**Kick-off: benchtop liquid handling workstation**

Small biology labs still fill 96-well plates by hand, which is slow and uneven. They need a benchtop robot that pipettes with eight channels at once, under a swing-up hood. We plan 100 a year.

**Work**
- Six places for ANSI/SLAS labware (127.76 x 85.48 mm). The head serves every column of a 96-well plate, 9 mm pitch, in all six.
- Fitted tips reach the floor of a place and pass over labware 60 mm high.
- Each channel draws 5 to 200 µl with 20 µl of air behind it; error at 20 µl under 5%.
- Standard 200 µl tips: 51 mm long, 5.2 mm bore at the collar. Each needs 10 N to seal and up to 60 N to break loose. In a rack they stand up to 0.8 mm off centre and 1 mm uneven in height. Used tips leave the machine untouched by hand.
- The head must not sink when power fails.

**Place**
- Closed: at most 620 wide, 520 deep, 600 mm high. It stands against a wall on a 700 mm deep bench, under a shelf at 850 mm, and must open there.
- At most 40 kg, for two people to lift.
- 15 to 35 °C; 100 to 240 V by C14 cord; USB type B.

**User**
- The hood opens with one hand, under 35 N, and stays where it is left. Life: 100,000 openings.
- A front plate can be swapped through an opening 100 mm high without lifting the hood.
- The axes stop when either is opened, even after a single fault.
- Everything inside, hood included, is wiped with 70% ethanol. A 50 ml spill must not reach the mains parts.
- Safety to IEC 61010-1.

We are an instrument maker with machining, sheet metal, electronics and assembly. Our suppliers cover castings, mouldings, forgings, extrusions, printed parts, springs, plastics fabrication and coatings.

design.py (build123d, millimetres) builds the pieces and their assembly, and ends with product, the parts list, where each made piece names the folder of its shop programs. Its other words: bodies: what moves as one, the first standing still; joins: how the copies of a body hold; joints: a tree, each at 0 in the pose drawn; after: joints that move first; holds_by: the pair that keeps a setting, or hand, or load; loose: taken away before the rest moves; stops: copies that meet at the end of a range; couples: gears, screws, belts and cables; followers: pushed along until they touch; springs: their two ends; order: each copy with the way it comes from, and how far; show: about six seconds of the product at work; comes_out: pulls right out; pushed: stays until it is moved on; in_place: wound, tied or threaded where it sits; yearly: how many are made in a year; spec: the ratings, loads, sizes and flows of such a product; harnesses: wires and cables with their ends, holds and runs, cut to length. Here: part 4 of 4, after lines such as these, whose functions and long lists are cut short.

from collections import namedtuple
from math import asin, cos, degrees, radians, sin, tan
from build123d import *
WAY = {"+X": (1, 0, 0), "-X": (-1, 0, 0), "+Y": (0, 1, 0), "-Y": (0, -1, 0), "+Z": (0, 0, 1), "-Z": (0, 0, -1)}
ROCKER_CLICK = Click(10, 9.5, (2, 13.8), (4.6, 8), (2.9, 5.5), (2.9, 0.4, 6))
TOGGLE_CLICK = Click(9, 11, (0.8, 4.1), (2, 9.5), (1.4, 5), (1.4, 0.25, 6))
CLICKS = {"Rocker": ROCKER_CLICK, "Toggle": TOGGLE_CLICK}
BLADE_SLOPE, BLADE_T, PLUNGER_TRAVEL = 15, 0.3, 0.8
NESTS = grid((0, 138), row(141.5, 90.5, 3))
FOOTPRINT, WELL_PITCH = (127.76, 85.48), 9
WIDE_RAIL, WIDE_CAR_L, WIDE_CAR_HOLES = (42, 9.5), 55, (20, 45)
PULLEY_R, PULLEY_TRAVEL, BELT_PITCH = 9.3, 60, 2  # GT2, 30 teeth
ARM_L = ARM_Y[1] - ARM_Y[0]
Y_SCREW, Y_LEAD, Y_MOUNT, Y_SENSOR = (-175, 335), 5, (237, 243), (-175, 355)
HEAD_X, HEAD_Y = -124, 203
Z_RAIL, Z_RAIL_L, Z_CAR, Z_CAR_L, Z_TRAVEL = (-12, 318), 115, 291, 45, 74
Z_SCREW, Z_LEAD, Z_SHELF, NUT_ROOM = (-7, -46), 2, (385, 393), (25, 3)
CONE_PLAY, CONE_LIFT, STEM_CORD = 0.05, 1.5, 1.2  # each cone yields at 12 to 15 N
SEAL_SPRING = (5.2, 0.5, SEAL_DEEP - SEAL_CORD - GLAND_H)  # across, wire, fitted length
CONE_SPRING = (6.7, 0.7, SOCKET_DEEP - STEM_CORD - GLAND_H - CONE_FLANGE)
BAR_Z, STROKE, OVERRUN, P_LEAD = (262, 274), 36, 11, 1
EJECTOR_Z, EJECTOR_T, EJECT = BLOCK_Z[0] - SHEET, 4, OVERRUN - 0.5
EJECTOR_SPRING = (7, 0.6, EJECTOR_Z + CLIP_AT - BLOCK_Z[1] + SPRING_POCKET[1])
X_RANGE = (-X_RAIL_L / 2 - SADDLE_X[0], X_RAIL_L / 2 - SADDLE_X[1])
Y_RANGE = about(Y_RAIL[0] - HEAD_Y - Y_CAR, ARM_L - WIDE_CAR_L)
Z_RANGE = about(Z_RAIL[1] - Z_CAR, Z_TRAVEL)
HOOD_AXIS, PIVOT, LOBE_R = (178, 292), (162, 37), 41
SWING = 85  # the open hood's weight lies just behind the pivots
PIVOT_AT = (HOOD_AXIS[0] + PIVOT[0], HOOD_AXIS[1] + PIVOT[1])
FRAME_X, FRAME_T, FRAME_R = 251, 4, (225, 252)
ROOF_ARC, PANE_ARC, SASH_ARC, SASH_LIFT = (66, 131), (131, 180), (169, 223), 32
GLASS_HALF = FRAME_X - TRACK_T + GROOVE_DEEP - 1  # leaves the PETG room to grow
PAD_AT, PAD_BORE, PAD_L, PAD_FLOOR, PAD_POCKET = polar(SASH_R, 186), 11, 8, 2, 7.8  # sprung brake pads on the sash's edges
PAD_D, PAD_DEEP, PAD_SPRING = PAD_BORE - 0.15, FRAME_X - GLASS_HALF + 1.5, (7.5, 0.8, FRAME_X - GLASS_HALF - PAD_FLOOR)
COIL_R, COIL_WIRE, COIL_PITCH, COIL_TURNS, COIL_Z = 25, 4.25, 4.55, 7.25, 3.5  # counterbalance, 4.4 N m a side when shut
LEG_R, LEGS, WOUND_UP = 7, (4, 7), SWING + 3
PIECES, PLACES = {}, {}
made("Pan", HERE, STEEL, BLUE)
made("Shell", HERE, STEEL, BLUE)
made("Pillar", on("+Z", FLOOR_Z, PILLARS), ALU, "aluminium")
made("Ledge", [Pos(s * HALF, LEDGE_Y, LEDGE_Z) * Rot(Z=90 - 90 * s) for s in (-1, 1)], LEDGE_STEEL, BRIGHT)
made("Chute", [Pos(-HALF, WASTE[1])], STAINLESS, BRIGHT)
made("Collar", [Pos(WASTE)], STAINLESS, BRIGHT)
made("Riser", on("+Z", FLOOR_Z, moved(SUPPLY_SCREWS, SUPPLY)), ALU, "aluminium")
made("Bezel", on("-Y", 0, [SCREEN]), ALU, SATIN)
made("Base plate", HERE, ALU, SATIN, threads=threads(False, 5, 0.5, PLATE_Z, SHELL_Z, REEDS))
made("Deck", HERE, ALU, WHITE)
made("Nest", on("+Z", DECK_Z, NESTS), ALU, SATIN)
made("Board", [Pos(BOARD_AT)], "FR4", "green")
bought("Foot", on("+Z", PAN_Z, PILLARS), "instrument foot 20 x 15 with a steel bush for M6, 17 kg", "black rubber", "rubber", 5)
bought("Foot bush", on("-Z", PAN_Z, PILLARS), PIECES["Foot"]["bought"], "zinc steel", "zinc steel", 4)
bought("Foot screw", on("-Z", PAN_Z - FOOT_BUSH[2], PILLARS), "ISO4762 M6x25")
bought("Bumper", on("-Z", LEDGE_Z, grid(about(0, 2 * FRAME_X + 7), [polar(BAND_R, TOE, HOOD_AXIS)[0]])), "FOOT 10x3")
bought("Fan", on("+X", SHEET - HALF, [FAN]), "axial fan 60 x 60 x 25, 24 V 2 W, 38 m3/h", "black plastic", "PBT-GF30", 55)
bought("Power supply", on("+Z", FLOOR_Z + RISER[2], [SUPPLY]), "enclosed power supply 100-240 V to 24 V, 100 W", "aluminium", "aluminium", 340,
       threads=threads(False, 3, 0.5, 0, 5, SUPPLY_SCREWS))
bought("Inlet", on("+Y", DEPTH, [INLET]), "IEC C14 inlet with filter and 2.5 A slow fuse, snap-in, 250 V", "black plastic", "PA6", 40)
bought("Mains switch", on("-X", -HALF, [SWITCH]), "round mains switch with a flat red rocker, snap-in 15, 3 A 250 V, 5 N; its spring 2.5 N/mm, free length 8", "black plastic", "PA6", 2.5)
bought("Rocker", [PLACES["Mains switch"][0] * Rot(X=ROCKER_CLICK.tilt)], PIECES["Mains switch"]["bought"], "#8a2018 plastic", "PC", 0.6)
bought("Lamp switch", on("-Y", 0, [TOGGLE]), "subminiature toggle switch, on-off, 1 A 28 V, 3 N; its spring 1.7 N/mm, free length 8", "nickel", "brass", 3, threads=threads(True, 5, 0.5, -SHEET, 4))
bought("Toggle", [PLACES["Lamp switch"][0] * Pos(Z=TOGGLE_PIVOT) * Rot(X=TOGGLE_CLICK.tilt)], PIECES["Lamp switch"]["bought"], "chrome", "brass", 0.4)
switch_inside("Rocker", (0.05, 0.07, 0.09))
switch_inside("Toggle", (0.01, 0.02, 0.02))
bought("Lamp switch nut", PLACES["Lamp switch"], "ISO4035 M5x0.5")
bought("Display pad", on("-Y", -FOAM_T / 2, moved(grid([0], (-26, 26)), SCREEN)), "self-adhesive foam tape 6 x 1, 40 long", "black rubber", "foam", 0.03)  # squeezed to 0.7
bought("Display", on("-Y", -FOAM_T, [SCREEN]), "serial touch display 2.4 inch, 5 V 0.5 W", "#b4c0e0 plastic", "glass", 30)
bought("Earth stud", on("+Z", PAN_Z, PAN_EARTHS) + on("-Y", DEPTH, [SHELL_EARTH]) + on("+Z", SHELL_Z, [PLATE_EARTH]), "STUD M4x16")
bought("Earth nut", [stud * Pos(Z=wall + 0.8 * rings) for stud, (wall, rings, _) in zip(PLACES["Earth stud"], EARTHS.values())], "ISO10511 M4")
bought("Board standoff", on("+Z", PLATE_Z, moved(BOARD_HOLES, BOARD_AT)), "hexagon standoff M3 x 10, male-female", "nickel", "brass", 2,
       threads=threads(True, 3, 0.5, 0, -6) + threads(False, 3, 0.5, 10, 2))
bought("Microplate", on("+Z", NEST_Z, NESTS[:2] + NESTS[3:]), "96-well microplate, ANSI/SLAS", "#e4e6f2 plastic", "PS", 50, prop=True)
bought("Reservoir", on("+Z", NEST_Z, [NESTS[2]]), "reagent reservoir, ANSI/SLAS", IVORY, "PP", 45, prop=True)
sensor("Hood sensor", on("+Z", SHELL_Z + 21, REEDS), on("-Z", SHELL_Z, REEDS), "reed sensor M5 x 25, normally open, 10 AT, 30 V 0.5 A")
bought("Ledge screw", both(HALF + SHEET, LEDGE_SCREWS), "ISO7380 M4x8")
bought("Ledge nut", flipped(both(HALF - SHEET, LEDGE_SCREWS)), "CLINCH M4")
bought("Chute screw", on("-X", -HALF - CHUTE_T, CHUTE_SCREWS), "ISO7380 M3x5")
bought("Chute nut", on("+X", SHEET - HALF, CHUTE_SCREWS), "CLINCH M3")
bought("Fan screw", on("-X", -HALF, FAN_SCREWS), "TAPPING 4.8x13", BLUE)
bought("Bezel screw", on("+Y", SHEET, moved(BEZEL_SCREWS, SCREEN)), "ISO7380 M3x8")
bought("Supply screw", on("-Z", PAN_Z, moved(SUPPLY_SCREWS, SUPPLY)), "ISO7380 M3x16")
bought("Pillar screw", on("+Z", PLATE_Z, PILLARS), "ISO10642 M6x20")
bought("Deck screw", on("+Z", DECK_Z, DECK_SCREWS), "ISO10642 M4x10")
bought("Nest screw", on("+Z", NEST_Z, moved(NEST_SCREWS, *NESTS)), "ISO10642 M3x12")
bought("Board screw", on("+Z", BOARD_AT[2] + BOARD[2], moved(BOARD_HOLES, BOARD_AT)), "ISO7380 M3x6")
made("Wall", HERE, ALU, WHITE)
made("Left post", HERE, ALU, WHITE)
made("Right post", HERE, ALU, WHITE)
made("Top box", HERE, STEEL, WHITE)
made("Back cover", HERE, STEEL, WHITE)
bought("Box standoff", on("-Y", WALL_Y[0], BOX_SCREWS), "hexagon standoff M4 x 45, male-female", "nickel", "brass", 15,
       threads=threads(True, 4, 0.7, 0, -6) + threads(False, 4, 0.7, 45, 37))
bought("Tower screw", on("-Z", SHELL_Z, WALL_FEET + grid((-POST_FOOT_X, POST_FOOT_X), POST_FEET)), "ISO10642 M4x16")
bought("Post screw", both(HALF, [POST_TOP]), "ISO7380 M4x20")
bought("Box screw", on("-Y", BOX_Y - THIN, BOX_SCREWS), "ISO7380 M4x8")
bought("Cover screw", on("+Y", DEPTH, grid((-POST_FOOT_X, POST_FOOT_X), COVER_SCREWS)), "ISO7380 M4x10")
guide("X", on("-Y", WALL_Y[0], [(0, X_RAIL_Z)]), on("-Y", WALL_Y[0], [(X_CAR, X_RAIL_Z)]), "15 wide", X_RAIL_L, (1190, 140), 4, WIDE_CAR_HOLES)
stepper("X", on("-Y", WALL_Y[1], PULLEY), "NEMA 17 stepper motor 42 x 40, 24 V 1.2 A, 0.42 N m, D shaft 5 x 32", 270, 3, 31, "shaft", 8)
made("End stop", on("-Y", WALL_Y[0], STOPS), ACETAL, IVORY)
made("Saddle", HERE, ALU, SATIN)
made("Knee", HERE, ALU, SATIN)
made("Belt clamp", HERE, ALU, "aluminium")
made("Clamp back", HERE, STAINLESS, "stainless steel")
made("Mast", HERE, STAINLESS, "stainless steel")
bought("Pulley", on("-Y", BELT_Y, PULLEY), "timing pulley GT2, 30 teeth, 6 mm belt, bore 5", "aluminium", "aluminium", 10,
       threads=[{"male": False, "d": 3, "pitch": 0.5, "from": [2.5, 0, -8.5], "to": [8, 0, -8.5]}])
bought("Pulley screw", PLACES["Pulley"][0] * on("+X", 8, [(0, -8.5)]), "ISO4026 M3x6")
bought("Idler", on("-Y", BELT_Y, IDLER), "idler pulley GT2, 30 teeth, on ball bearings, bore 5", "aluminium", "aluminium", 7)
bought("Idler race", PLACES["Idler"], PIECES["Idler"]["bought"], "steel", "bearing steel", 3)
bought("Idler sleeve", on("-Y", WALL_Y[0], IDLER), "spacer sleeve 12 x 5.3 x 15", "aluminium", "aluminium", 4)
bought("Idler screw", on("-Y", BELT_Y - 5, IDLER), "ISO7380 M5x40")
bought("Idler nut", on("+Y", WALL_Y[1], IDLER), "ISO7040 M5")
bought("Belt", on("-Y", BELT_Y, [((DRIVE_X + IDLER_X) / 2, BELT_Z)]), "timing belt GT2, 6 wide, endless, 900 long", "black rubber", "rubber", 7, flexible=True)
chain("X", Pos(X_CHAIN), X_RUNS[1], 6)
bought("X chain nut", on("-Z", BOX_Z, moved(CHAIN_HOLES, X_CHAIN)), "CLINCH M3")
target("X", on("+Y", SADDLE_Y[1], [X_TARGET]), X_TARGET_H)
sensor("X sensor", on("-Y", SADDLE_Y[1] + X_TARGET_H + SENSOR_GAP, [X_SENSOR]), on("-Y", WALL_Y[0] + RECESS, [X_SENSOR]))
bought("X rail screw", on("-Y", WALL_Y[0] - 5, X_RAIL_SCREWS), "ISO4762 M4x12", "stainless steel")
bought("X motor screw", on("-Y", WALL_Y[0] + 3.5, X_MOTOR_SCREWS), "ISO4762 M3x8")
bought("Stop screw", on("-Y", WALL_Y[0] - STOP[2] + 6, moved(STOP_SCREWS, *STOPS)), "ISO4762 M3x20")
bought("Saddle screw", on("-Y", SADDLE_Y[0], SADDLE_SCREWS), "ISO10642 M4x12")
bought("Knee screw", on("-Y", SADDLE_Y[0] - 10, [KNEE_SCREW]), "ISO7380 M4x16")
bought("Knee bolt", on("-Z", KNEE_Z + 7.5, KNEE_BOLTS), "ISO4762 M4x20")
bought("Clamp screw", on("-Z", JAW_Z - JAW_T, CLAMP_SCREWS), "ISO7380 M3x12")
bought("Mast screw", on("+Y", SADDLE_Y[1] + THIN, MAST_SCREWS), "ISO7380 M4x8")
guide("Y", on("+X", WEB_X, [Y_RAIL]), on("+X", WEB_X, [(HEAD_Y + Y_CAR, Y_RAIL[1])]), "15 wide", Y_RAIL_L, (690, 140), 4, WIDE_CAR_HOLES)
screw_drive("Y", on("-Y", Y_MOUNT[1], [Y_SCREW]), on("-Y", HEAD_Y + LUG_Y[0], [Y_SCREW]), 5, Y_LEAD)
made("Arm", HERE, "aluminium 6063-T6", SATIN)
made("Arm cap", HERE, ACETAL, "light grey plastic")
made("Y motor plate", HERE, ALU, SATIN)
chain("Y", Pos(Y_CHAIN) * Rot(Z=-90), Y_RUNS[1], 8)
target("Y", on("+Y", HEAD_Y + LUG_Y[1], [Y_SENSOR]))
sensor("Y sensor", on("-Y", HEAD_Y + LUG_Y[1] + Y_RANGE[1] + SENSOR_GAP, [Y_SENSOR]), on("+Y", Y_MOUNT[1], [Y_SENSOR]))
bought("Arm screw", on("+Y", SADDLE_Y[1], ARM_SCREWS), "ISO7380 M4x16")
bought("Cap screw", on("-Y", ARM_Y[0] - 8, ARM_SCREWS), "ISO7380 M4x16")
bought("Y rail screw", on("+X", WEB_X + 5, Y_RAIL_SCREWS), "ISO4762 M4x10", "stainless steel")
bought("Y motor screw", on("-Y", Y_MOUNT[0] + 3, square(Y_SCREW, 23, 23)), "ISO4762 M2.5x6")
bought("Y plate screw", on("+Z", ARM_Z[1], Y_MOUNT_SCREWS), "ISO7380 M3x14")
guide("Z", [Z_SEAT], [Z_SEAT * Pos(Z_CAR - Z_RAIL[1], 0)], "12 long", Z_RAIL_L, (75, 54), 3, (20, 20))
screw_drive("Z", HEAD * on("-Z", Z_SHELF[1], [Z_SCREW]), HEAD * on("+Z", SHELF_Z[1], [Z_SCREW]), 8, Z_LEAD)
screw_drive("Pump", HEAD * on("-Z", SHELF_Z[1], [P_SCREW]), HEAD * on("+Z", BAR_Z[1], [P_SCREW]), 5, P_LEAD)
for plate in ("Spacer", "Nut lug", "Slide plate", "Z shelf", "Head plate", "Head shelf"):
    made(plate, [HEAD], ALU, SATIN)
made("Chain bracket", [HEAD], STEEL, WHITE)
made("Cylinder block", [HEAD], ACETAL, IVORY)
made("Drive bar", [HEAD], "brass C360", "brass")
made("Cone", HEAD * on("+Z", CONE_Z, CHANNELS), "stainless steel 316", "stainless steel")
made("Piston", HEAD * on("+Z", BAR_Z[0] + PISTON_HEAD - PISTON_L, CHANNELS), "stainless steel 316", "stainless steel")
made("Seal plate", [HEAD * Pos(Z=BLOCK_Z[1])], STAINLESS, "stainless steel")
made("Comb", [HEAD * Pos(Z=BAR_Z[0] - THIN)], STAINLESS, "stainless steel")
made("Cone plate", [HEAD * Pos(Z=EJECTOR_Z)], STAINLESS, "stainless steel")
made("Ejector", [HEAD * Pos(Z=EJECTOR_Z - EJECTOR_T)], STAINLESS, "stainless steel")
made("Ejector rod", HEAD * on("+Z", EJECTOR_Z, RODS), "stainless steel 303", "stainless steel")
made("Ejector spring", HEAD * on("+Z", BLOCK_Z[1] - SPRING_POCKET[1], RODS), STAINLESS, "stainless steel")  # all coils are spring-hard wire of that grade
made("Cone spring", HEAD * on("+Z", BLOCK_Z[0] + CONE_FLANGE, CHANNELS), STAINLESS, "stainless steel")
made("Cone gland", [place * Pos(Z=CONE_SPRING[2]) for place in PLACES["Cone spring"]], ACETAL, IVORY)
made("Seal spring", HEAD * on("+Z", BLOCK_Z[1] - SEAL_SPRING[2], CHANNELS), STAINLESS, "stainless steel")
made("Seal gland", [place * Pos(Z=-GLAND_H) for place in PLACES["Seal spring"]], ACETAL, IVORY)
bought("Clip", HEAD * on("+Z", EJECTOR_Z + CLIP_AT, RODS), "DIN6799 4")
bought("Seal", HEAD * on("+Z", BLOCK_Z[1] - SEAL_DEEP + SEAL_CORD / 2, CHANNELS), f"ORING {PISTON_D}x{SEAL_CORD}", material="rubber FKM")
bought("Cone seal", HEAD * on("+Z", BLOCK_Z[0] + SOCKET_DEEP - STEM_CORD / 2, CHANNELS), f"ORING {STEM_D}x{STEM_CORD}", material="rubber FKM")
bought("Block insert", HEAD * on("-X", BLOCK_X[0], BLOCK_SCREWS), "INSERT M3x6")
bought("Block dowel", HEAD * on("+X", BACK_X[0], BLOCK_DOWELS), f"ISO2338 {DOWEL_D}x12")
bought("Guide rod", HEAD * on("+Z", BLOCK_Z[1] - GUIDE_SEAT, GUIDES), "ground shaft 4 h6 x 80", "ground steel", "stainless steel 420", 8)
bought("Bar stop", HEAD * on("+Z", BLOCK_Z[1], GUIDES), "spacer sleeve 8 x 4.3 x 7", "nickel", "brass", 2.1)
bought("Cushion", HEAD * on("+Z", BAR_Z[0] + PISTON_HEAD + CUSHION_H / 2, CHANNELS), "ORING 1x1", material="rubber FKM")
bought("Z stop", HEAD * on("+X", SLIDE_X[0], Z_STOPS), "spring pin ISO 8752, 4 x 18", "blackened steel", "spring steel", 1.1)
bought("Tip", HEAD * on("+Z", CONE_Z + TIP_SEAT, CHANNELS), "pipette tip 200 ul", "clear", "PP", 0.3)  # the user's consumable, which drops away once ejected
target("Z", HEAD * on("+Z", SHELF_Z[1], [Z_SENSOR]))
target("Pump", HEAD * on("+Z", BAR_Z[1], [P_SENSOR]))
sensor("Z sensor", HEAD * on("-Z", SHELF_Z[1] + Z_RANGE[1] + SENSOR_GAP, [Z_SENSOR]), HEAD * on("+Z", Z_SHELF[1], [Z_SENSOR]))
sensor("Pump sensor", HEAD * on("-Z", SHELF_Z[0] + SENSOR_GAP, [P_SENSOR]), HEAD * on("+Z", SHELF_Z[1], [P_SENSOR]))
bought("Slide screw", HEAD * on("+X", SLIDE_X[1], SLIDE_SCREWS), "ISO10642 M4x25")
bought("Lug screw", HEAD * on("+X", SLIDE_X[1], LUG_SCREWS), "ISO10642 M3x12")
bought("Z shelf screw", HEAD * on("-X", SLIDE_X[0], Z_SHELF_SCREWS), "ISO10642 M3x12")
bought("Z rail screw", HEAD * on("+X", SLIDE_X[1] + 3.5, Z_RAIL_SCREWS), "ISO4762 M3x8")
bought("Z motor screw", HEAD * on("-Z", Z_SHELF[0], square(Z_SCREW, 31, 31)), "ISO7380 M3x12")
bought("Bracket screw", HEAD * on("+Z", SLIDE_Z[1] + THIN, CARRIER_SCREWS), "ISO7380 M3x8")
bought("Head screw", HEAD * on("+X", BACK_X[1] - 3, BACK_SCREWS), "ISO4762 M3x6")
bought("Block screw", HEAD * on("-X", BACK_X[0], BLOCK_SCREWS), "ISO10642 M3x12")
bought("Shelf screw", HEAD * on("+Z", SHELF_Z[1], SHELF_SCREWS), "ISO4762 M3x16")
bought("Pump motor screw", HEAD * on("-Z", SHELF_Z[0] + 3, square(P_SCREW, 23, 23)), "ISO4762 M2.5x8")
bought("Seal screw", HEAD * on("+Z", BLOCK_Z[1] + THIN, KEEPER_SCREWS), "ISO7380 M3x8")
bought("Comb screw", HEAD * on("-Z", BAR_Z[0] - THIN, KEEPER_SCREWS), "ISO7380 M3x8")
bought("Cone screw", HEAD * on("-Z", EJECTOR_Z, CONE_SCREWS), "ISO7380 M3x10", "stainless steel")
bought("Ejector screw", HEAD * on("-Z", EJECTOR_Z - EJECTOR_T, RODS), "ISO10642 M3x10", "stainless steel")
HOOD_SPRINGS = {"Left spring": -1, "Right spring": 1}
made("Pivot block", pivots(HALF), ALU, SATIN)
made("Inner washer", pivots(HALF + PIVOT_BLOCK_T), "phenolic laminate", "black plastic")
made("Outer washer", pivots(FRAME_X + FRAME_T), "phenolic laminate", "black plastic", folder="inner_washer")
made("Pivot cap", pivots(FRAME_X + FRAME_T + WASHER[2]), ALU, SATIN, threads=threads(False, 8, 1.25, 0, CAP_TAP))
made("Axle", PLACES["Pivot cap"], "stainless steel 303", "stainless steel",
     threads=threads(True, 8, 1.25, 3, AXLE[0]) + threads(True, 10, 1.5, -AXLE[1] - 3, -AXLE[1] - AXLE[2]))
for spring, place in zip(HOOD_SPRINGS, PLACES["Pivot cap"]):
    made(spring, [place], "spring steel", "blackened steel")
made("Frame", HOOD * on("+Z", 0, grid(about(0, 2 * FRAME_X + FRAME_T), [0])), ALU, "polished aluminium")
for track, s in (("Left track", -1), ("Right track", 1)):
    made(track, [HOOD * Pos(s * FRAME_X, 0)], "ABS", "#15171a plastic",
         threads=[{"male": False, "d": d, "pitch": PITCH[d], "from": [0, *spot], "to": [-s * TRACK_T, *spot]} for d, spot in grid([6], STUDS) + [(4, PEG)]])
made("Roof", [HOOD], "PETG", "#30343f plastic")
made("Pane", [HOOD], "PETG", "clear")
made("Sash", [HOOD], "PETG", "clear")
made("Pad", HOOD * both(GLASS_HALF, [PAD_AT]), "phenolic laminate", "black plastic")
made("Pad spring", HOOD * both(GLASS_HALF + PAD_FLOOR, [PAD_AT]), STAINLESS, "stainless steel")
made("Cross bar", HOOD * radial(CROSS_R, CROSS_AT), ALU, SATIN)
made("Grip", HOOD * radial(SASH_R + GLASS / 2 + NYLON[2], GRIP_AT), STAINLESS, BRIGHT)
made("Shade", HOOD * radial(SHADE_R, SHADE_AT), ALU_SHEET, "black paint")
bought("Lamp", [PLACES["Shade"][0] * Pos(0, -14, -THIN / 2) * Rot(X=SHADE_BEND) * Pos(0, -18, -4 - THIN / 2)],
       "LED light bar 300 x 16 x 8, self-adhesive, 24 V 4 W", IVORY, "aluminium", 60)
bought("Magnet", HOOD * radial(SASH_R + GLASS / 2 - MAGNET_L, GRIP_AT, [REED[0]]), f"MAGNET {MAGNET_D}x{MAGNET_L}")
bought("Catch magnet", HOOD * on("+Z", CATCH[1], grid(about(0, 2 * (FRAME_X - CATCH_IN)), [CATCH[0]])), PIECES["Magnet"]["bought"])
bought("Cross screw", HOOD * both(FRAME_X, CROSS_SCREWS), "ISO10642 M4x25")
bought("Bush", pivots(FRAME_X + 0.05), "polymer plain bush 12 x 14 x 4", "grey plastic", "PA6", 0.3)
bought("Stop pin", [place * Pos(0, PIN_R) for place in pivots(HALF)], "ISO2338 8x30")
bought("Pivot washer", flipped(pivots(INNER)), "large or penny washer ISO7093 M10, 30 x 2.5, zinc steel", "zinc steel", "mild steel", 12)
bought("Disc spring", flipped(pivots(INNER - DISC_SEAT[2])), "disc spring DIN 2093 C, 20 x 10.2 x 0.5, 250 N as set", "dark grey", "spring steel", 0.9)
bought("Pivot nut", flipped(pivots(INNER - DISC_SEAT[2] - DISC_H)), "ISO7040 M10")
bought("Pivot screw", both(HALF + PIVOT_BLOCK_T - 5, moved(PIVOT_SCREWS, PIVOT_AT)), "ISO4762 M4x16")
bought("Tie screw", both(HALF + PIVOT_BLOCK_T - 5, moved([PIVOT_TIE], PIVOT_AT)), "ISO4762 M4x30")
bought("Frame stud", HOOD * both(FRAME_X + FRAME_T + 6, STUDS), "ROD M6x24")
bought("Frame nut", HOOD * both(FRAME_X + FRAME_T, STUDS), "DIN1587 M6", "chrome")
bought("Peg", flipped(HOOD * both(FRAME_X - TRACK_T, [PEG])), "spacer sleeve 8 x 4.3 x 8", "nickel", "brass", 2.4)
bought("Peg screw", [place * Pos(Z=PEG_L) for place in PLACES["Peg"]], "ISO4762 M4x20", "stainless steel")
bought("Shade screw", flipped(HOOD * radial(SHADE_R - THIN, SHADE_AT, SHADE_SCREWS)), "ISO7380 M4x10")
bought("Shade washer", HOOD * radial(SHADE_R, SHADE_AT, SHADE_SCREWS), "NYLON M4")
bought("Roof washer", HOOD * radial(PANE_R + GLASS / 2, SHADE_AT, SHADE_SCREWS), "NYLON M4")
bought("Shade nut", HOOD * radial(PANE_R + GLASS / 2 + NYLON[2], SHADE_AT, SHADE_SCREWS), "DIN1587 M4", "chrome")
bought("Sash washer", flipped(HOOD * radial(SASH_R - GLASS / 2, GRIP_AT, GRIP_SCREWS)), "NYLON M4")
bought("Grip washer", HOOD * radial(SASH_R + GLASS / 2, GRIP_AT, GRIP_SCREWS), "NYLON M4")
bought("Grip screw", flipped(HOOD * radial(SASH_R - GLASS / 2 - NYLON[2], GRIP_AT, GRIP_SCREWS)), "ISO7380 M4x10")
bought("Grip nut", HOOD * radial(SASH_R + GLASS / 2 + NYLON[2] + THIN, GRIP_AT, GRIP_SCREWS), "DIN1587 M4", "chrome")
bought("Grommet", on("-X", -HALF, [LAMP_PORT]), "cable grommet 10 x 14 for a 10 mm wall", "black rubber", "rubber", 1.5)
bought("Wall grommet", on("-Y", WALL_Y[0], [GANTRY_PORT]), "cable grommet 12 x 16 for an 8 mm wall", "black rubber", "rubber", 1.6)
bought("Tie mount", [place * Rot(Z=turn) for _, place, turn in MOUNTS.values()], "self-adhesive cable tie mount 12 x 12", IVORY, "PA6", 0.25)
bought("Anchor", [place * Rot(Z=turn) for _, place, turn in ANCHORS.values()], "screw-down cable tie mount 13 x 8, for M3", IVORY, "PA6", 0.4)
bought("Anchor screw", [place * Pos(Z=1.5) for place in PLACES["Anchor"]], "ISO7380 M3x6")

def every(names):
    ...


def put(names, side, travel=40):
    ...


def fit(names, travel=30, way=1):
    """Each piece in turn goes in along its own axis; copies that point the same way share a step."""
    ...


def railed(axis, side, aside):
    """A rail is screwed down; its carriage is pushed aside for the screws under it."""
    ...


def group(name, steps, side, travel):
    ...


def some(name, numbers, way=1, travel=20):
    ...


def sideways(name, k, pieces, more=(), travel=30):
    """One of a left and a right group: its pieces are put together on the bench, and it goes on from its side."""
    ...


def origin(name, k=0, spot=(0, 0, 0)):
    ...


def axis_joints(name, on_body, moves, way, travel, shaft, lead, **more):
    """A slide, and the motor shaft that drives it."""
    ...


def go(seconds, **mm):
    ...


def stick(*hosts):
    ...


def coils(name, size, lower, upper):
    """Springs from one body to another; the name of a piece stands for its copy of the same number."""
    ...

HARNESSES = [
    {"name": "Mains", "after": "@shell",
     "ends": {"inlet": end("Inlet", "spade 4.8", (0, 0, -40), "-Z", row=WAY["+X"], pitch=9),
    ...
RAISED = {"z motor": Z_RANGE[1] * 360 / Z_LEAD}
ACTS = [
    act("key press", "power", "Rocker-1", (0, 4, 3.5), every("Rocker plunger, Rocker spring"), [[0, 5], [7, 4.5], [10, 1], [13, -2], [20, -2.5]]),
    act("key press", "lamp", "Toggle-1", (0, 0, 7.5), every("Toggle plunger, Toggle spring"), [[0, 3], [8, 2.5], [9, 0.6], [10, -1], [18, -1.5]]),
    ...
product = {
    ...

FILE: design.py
    "joints": [
        *axis_joints("x", "frame", "arm", "+X", X_RANGE, "X shaft", PULLEY_TRAVEL, after=RAISED),
        *axis_joints("y", "arm", "slide", "+Y", Y_RANGE, "Y spindle", Y_LEAD, after=RAISED),
        *axis_joints("z", "slide", "head", "+Z", Z_RANGE, "Z spindle", Z_LEAD),
        *axis_joints("pump", "head", "plunger", "+Z", (-OVERRUN, STROKE), "Pump spindle", P_LEAD),
        {"name": "idler", "type": "hinge", "on": "frame", "moves": "idler", "at": origin("Idler"), "axis": WAY["+Y"]},
        {"name": "eject", "type": "slide", "on": "head", "moves": "ejector", "at": origin("Ejector rod"), "axis": WAY["-Z"], "range": [0, EJECT]},
        {"name": "hood", "type": "hinge", "on": "frame", "moves": "hood", "at": (0, *PIVOT_AT), "axis": WAY["-X"], "range": [0, SWING],
         "holds_by": ["Outer washer-1", "Frame-1"]},
        {"name": "sash", "type": "hinge", "on": "hood", "moves": "sash", "at": (0, *HOOD_AXIS), "axis": WAY["-X"], "range": [0, SASH_LIFT],
         "holds_by": ["Pad-1", "Sash-1"]},
        {"name": "power", "type": "hinge", "on": "frame", "moves": "rocker", "at": origin("Rocker"), "axis": WAY["+Y"], "range": [0, 2 * ROCKER_CLICK.tilt],
         "holds_by": ["Rocker plunger-1", "Rocker blade-1"]},
        {"name": "lamp", "type": "hinge", "on": "frame", "moves": "toggle", "at": origin("Toggle"), "axis": WAY["-X"], "range": [0, 2 * TOGGLE_CLICK.tilt],
         "holds_by": ["Toggle plunger-1", "Toggle blade-1"]},
        *[{"name": f"{lever} plunger-1", "type": "slide", "on": lever.lower(), "moves": f"{lever} plunger-1", "at": origin(lever + " plunger"),
           "axis": tuple(PLACES[lever][0].z_axis.direction), "range": [0, PLUNGER_TRAVEL]} for lever in CLICKS],
        # all the labware lifts out like this plate
        {"name": "plate", "type": "slide", "on": "frame", "moves": "plate", "at": origin("Microplate", 2), "axis": WAY["+Z"], "range": [0, 30],
         "loose": True, "after": {"hood": SWING}},
        *[{"name": pad, "type": "slide", "on": "hood", "moves": pad, "at": origin("Pad", k), "axis": WAY[("-X", "+X")[k]], "range": [0, FRAME_X - GLASS_HALF - PAD_L]}
          for k, pad in enumerate(every("Pad"))],
        *[{"name": cone, "type": "slide", "on": "head", "moves": cone, "at": origin("Cone", k), "axis": WAY["+Z"], "range": [0, CONE_LIFT]}
          for k, cone in enumerate(every("Cone"))],
        *[{"name": tip, "type": "slide", "on": f"Cone-{k + 1}", "moves": tip, "at": origin("Tip", k), "axis": WAY["-Z"], "range": [0, 10], "comes_out": True,
           "holds_by": [f"Cone-{k + 1}", tip]} for k, tip in enumerate(every("Tip"))],
    ],

    "stops": [{"joint": joint, "at": at, "between": pair} for joint, at, *pair in (
        ("x", X_RANGE[0], "Saddle-1", "End stop-1"), ("x", X_RANGE[1], "Saddle-1", "End stop-2"),
        ("y", Y_RANGE[0], "Y carriage-1", "Arm cap-1"), ("y", Y_RANGE[1], "Y carriage-1", "Saddle-1"),
        ("z", Z_RANGE[0], "Z carriage-1", "Z stop-1"), ("z", Z_RANGE[1], "Z carriage-1", "Z stop-2"),
        ("pump", -OVERRUN, "Drive bar-1", "Bar stop-1"), ("pump", STROKE, "Drive bar-1", "Head shelf-1"),
        ("eject", 0, "Ejector-1", "Cone plate-1"),
        *[(cone, at, cone, stop) for cone in every("Cone") for at, stop in ((0, "Cone plate-1"), (CONE_LIFT, "Cylinder block-1"))],
        *[("power", at, "Rocker-1", "Mains switch-1") for at in (0, 2 * ROCKER_CLICK.tilt)],
        *[("lamp", at, "Toggle-1", "Lamp switch-1") for at in (0, 2 * TOGGLE_CLICK.tilt)],
        ("hood", 0, "Frame-1", "Bumper-1"), ("hood", SWING, "Frame-1", "Stop pin-1"),
        ("sash", 0, "Sash-1", "Left track-1"), ("sash", SASH_LIFT, "Sash-1", "Left track-1"))],
    "couples": [
        {"follows": "idler", "drive": "x motor", "between": ["Idler-1", "Pulley-1"], "belt": "Belt-1"},
        {"follows": "x", "drive": "x motor", "ratio": PULLEY_TRAVEL / 360, "between": ["Belt clamp-1", "Pulley-1"], "belt": "Belt-1"},
        {"follows": "y", "drive": "y motor", "ratio": Y_LEAD / 360, "between": ["Y nut-1", "Y spindle-1"], "starts": 4},
        {"follows": "z", "drive": "z motor", "ratio": Z_LEAD / 360, "between": ["Z nut-1", "Z spindle-1"]},
        {"follows": "pump", "drive": "pump motor", "ratio": P_LEAD / 360, "between": ["Pump nut-1", "Pump spindle-1"]},
    ],
    "followers": [{"joint": "eject", "between": ["Ejector rod-1", "Drive bar-1"], "toward": -1},
                  *[{"joint": pad, "between": [pad, "Sash-1"], "toward": -1} for pad in every("Pad")],
                  *[{"joint": f"{lever} plunger-1", "between": every(f"{lever} plunger, {lever} blade"), "toward": -1} for lever in CLICKS],
                  *[{"joint": tip, "between": [tip, "Ejector-1"], "pushed": True} for tip in every("Tip")]],
    "springs": coils("Ejector spring", EJECTOR_SPRING, "head", "ejector") + coils("Cone spring", CONE_SPRING, "Cone", "head")
    + coils("Seal spring", SEAL_SPRING, "head", "head") + coils("Pad spring", PAD_SPRING, "Pad", "hood")
    + coils("Rocker spring", ROCKER_CLICK.spring, "Rocker plunger", "rocker") + coils("Toggle spring", TOGGLE_CLICK.spring, "Toggle plunger", "toggle")
    + [{"copy": name + "-1", "from": ["frame", origin(name, 0, (-s * LEG_R, LEG_R + LEGS[1] - COIL_R, COIL_Z + COIL_PITCH * COIL_TURNS))],
        "to": ["hood", origin(name, 0, (s * COIL_R, LEG_R, COIL_Z - LEG_R - LEGS[0]))]} for name, s in HOOD_SPRINGS.items()],
    # clinch nuts and studs go in before the coating, and each spindle is screwed through its nut
    "order": [{"put": ["Pan-1"]}] + some("Earth stud", (1, 2), -1) + fit("Riser, Power supply, Supply screw, Pillar") + put("Foot, Foot bush", "-Z") + fit("Foot screw")
    + stick("Pan-1") + group("shell", [{"put": ["Shell-1"]}] + some("Earth stud", [3], -1) + fit("Ledge nut, Chute nut", 10)
            + put("Ledge", "+Z") + fit("Ledge screw") + put("Bumper", "+Z") + put("Chute", "-Z", 110)
            + fit("Chute screw, Fan, Fan screw") + put("Mains switch, Rocker, Rocker plunger, Rocker spring, Rocker blade", "-X")
            + fit("Inlet, Display pad, Display, Bezel, Bezel screw", 50)
            + put("Lamp switch, Toggle, Toggle plunger, Toggle spring, Toggle blade", "+Y") + fit("Lamp switch nut"), "+Z", 120)
    + [{"put": every("Earth nut")[:2], "from": WAY["+Z"], "travel": 110}, {"put": ["Earth nut-3"], "path": [[0, -40, 0], [0, 0, 60]]}]
    + group("tower", [{"put": ["Base plate-1"]}] + some("Earth stud", [4], -1) + fit("Hood sensor", 30, -1) + fit("Hood sensor nut")
            + put("Wall", "+Z") + put("Left post", "-X") + put("Right post", "+X") + fit("Tower screw, Post screw, Grommet, Wall grommet")
            + stick("Wall-1", "Left post-1"), "+Z", 40) + some("Earth nut", [4])
    + fit("Pillar screw, Board standoff, Board, Board screw")
    + sideways("pivot", 1, "Pivot block, Stop pin") + sideways("pivot", 2, "Pivot block, Stop pin") + fit("Pivot screw, Tie screw")
    + railed("X", "-Y", (150, 0, 0)) + fit("End stop, Stop screw, X sensor, X sensor nut") + put("X motor, X shaft", "+Y")
    + fit("X motor screw, Pulley, Pulley screw, Idler sleeve") + put("Idler, Idler race", "-Y") + fit("Idler screw, Idler nut", 45)
    + [{"put": ["Belt-1"], "in_place": "wound"}]
    + group("arm", [{"put": ["Arm-1"]}] + railed("Y", "+X", (0, -100, 0))
            + group("y drive", [{"put": ["Y motor plate-1"]}] + fit("Y sensor, Y sensor nut") + put("Y motor, Y spindle", "+Y", 220)
                    + fit("Y motor screw") + put("Nut lug", "-Y", 190) + fit("Y target, Y nut, Y nut screw", 190), "+X", 50)
            + fit("Y plate screw") + put("Saddle", "+Y") + fit("Arm screw, X target") + put("Mast", "+Y") + fit("Mast screw") + put("Arm cap", "-Y")
            + fit("Cap screw") + put("Y chain", "+Z") + fit("Y chain screw", 15) + stick("Arm-1"), "-Y", 60)
    + fit("Saddle screw, Box standoff")
    + group("box", [{"put": ["Top box-1"]}] + fit("X chain nut") + stick("Top box-1") + put("X chain", "+Z", 90)
            + [{"put": every("X chain screw"), "path": [[0, 0, 20], [0, 40, 0]]}], "-Y", 50)
    + fit("Box screw") + put("Spacer", "+X")
    + group("slide", [{"put": ["Slide plate-1"]}] + put("Z shelf", "+X") + fit("Z shelf screw, Z stop, Z sensor, Z sensor nut"), "+X", 40)
    + fit("Slide screw, Lug screw") + railed("Z", "+X", (0, 0, 58))
    + group("back", [{"put": ["Head plate-1"]}] + fit("Block dowel"), "+X", 40) + fit("Head screw")
    + group("pump", [{"put": ["Cylinder block-1"]}] + fit("Block insert") + fit("Cone seal, Cone gland, Cone spring, Cone, Cone plate", 30, -1)
            + fit("Cone screw, Seal, Seal gland, Seal spring, Seal plate, Seal screw, Guide rod, Bar stop, Ejector spring")
            + put("Ejector rod", "+Z", 80) + put("Clip", "-X", 15) + put("Ejector", "-Z") + fit("Ejector screw")
            + group("plunger", [{"put": ["Comb-1"]}] + put("Piston", "+X") + fit("Cushion, Drive bar, Pump target, Comb screw, Pump nut, Pump nut screw"), "+Z", 70), "+X", 40)
    + fit("Block screw", 15)
    + group("pump drive", [{"put": ["Head shelf-1"]}] + fit("Z target, Pump sensor, Pump sensor nut") + put("Pump motor, Pump spindle", "+Z", 80)
            + fit("Pump motor screw, Z nut, Z nut screw") + stick("Head shelf-1"), "+Z", 60)
    + fit("Shelf screw") + put("Z motor, Z spindle", "+Z", 110) + fit("Z motor screw, Chain bracket, Bracket screw")
    + put("Knee", "-Y", 60) + fit("Knee screw, Knee bolt") + put("Clamp back", "-Y") + put("Belt clamp", "-Y") + fit("Clamp screw")
    + stick("Chain bracket-1") + fit("Deck, Deck screw, Nest, Nest screw, Collar, Inner washer", 25)
    + group("hood", [{"put": ["Roof-1"]}] + fit("Shade washer, Shade", 30, -1) + fit("Lamp", 10, -1) + fit("Shade screw, Roof washer, Shade nut") + put("Pane", "-Y")
            + group("sash", [{"put": ["Sash-1"]}] + fit("Magnet, Grip washer, Grip, Sash washer, Grip screw, Grip nut"), "+Y", 60) + put("Cross bar", "-Z")
            + put("Left track", "-X") + put("Right track", "+X") + fit("Cross screw, Frame stud, Peg, Peg screw, Pad, Pad spring") + put("Catch magnet", "-Z")
            + stick("Shade-1"), "+Z", 380)
    + sideways("frame", 1, "Frame, Bush", stick("Frame-1")) + sideways("frame", 2, "Frame, Bush") + fit("Frame nut, Outer washer")
    # the caps go on with the hood held open, where the springs are nearly slack
    + sideways("cap", 1, "Pivot cap, Axle", put("Left spring", "+X", 92), 60) + sideways("cap", 2, "Pivot cap, Axle", put("Right spring", "-X", 92), 60)
    + fit("Pivot washer, Disc spring, Pivot nut", 60)
    + put("Back cover", "+Y", 140) + fit("Cover screw, Microplate, Reservoir", 20) + put("Tip", "-Z", 10),
    "harnesses": HARNESSES,
    "show": [{"move": {"lamp": 2 * TOGGLE_CLICK.tilt}, "seconds": 0.1}, {"light": True, "seconds": 0.1},
             go(0.4, z=60), go(0.6, x=-HEAD_X, y=NESTS[2][1] - HEAD_Y), go(0.4, z=0), go(0.4, pump=28), go(0.4, z=60),
             go(0.6, x=NESTS[4][0] + WELL_PITCH / 2 - HEAD_X, y=NESTS[4][1] - HEAD_Y), go(0.4, z=0), go(0.4, pump=0), go(0.4, z=60),
             go(0.7, x=0, y=0), {"move": {"hood": SWING}, "seconds": 1.3}],
    "spec": {
        "size": [596, 465, 544], "grams": 34200, "volts": 230, "watts": 100, "ip": 20, "acts": ACTS,
        "work": [{"drive": axis + " motor", "by": "motor", "out": axis, "travel": travel, "newtons": newtons, "rated": torque}
                 for axis, travel, newtons, torque in (("x", 320, 15, 250), ("y", ARM_L - WIDE_CAR_L, 10, 40), ("z", Z_TRAVEL, 130, 200), ("pump", STROKE + OVERRUN, 120, 95))],  # running torques
        "mates": [["Nest-1", "SBS nest"], ["Cone-1", "tip cone 200"], ["Cylinder block-1", "pitch 9"], ["Microplate-3", "SBS plate"],
                  ["Microplate-3", "wells 96"], ["Tip-1", "tip 200"]],
        "wetted": ["Tip-1", "Microplate-1", "Reservoir-1"], "meets": ["water", "ethanol"], "range_c": [15, 35],
    },
}
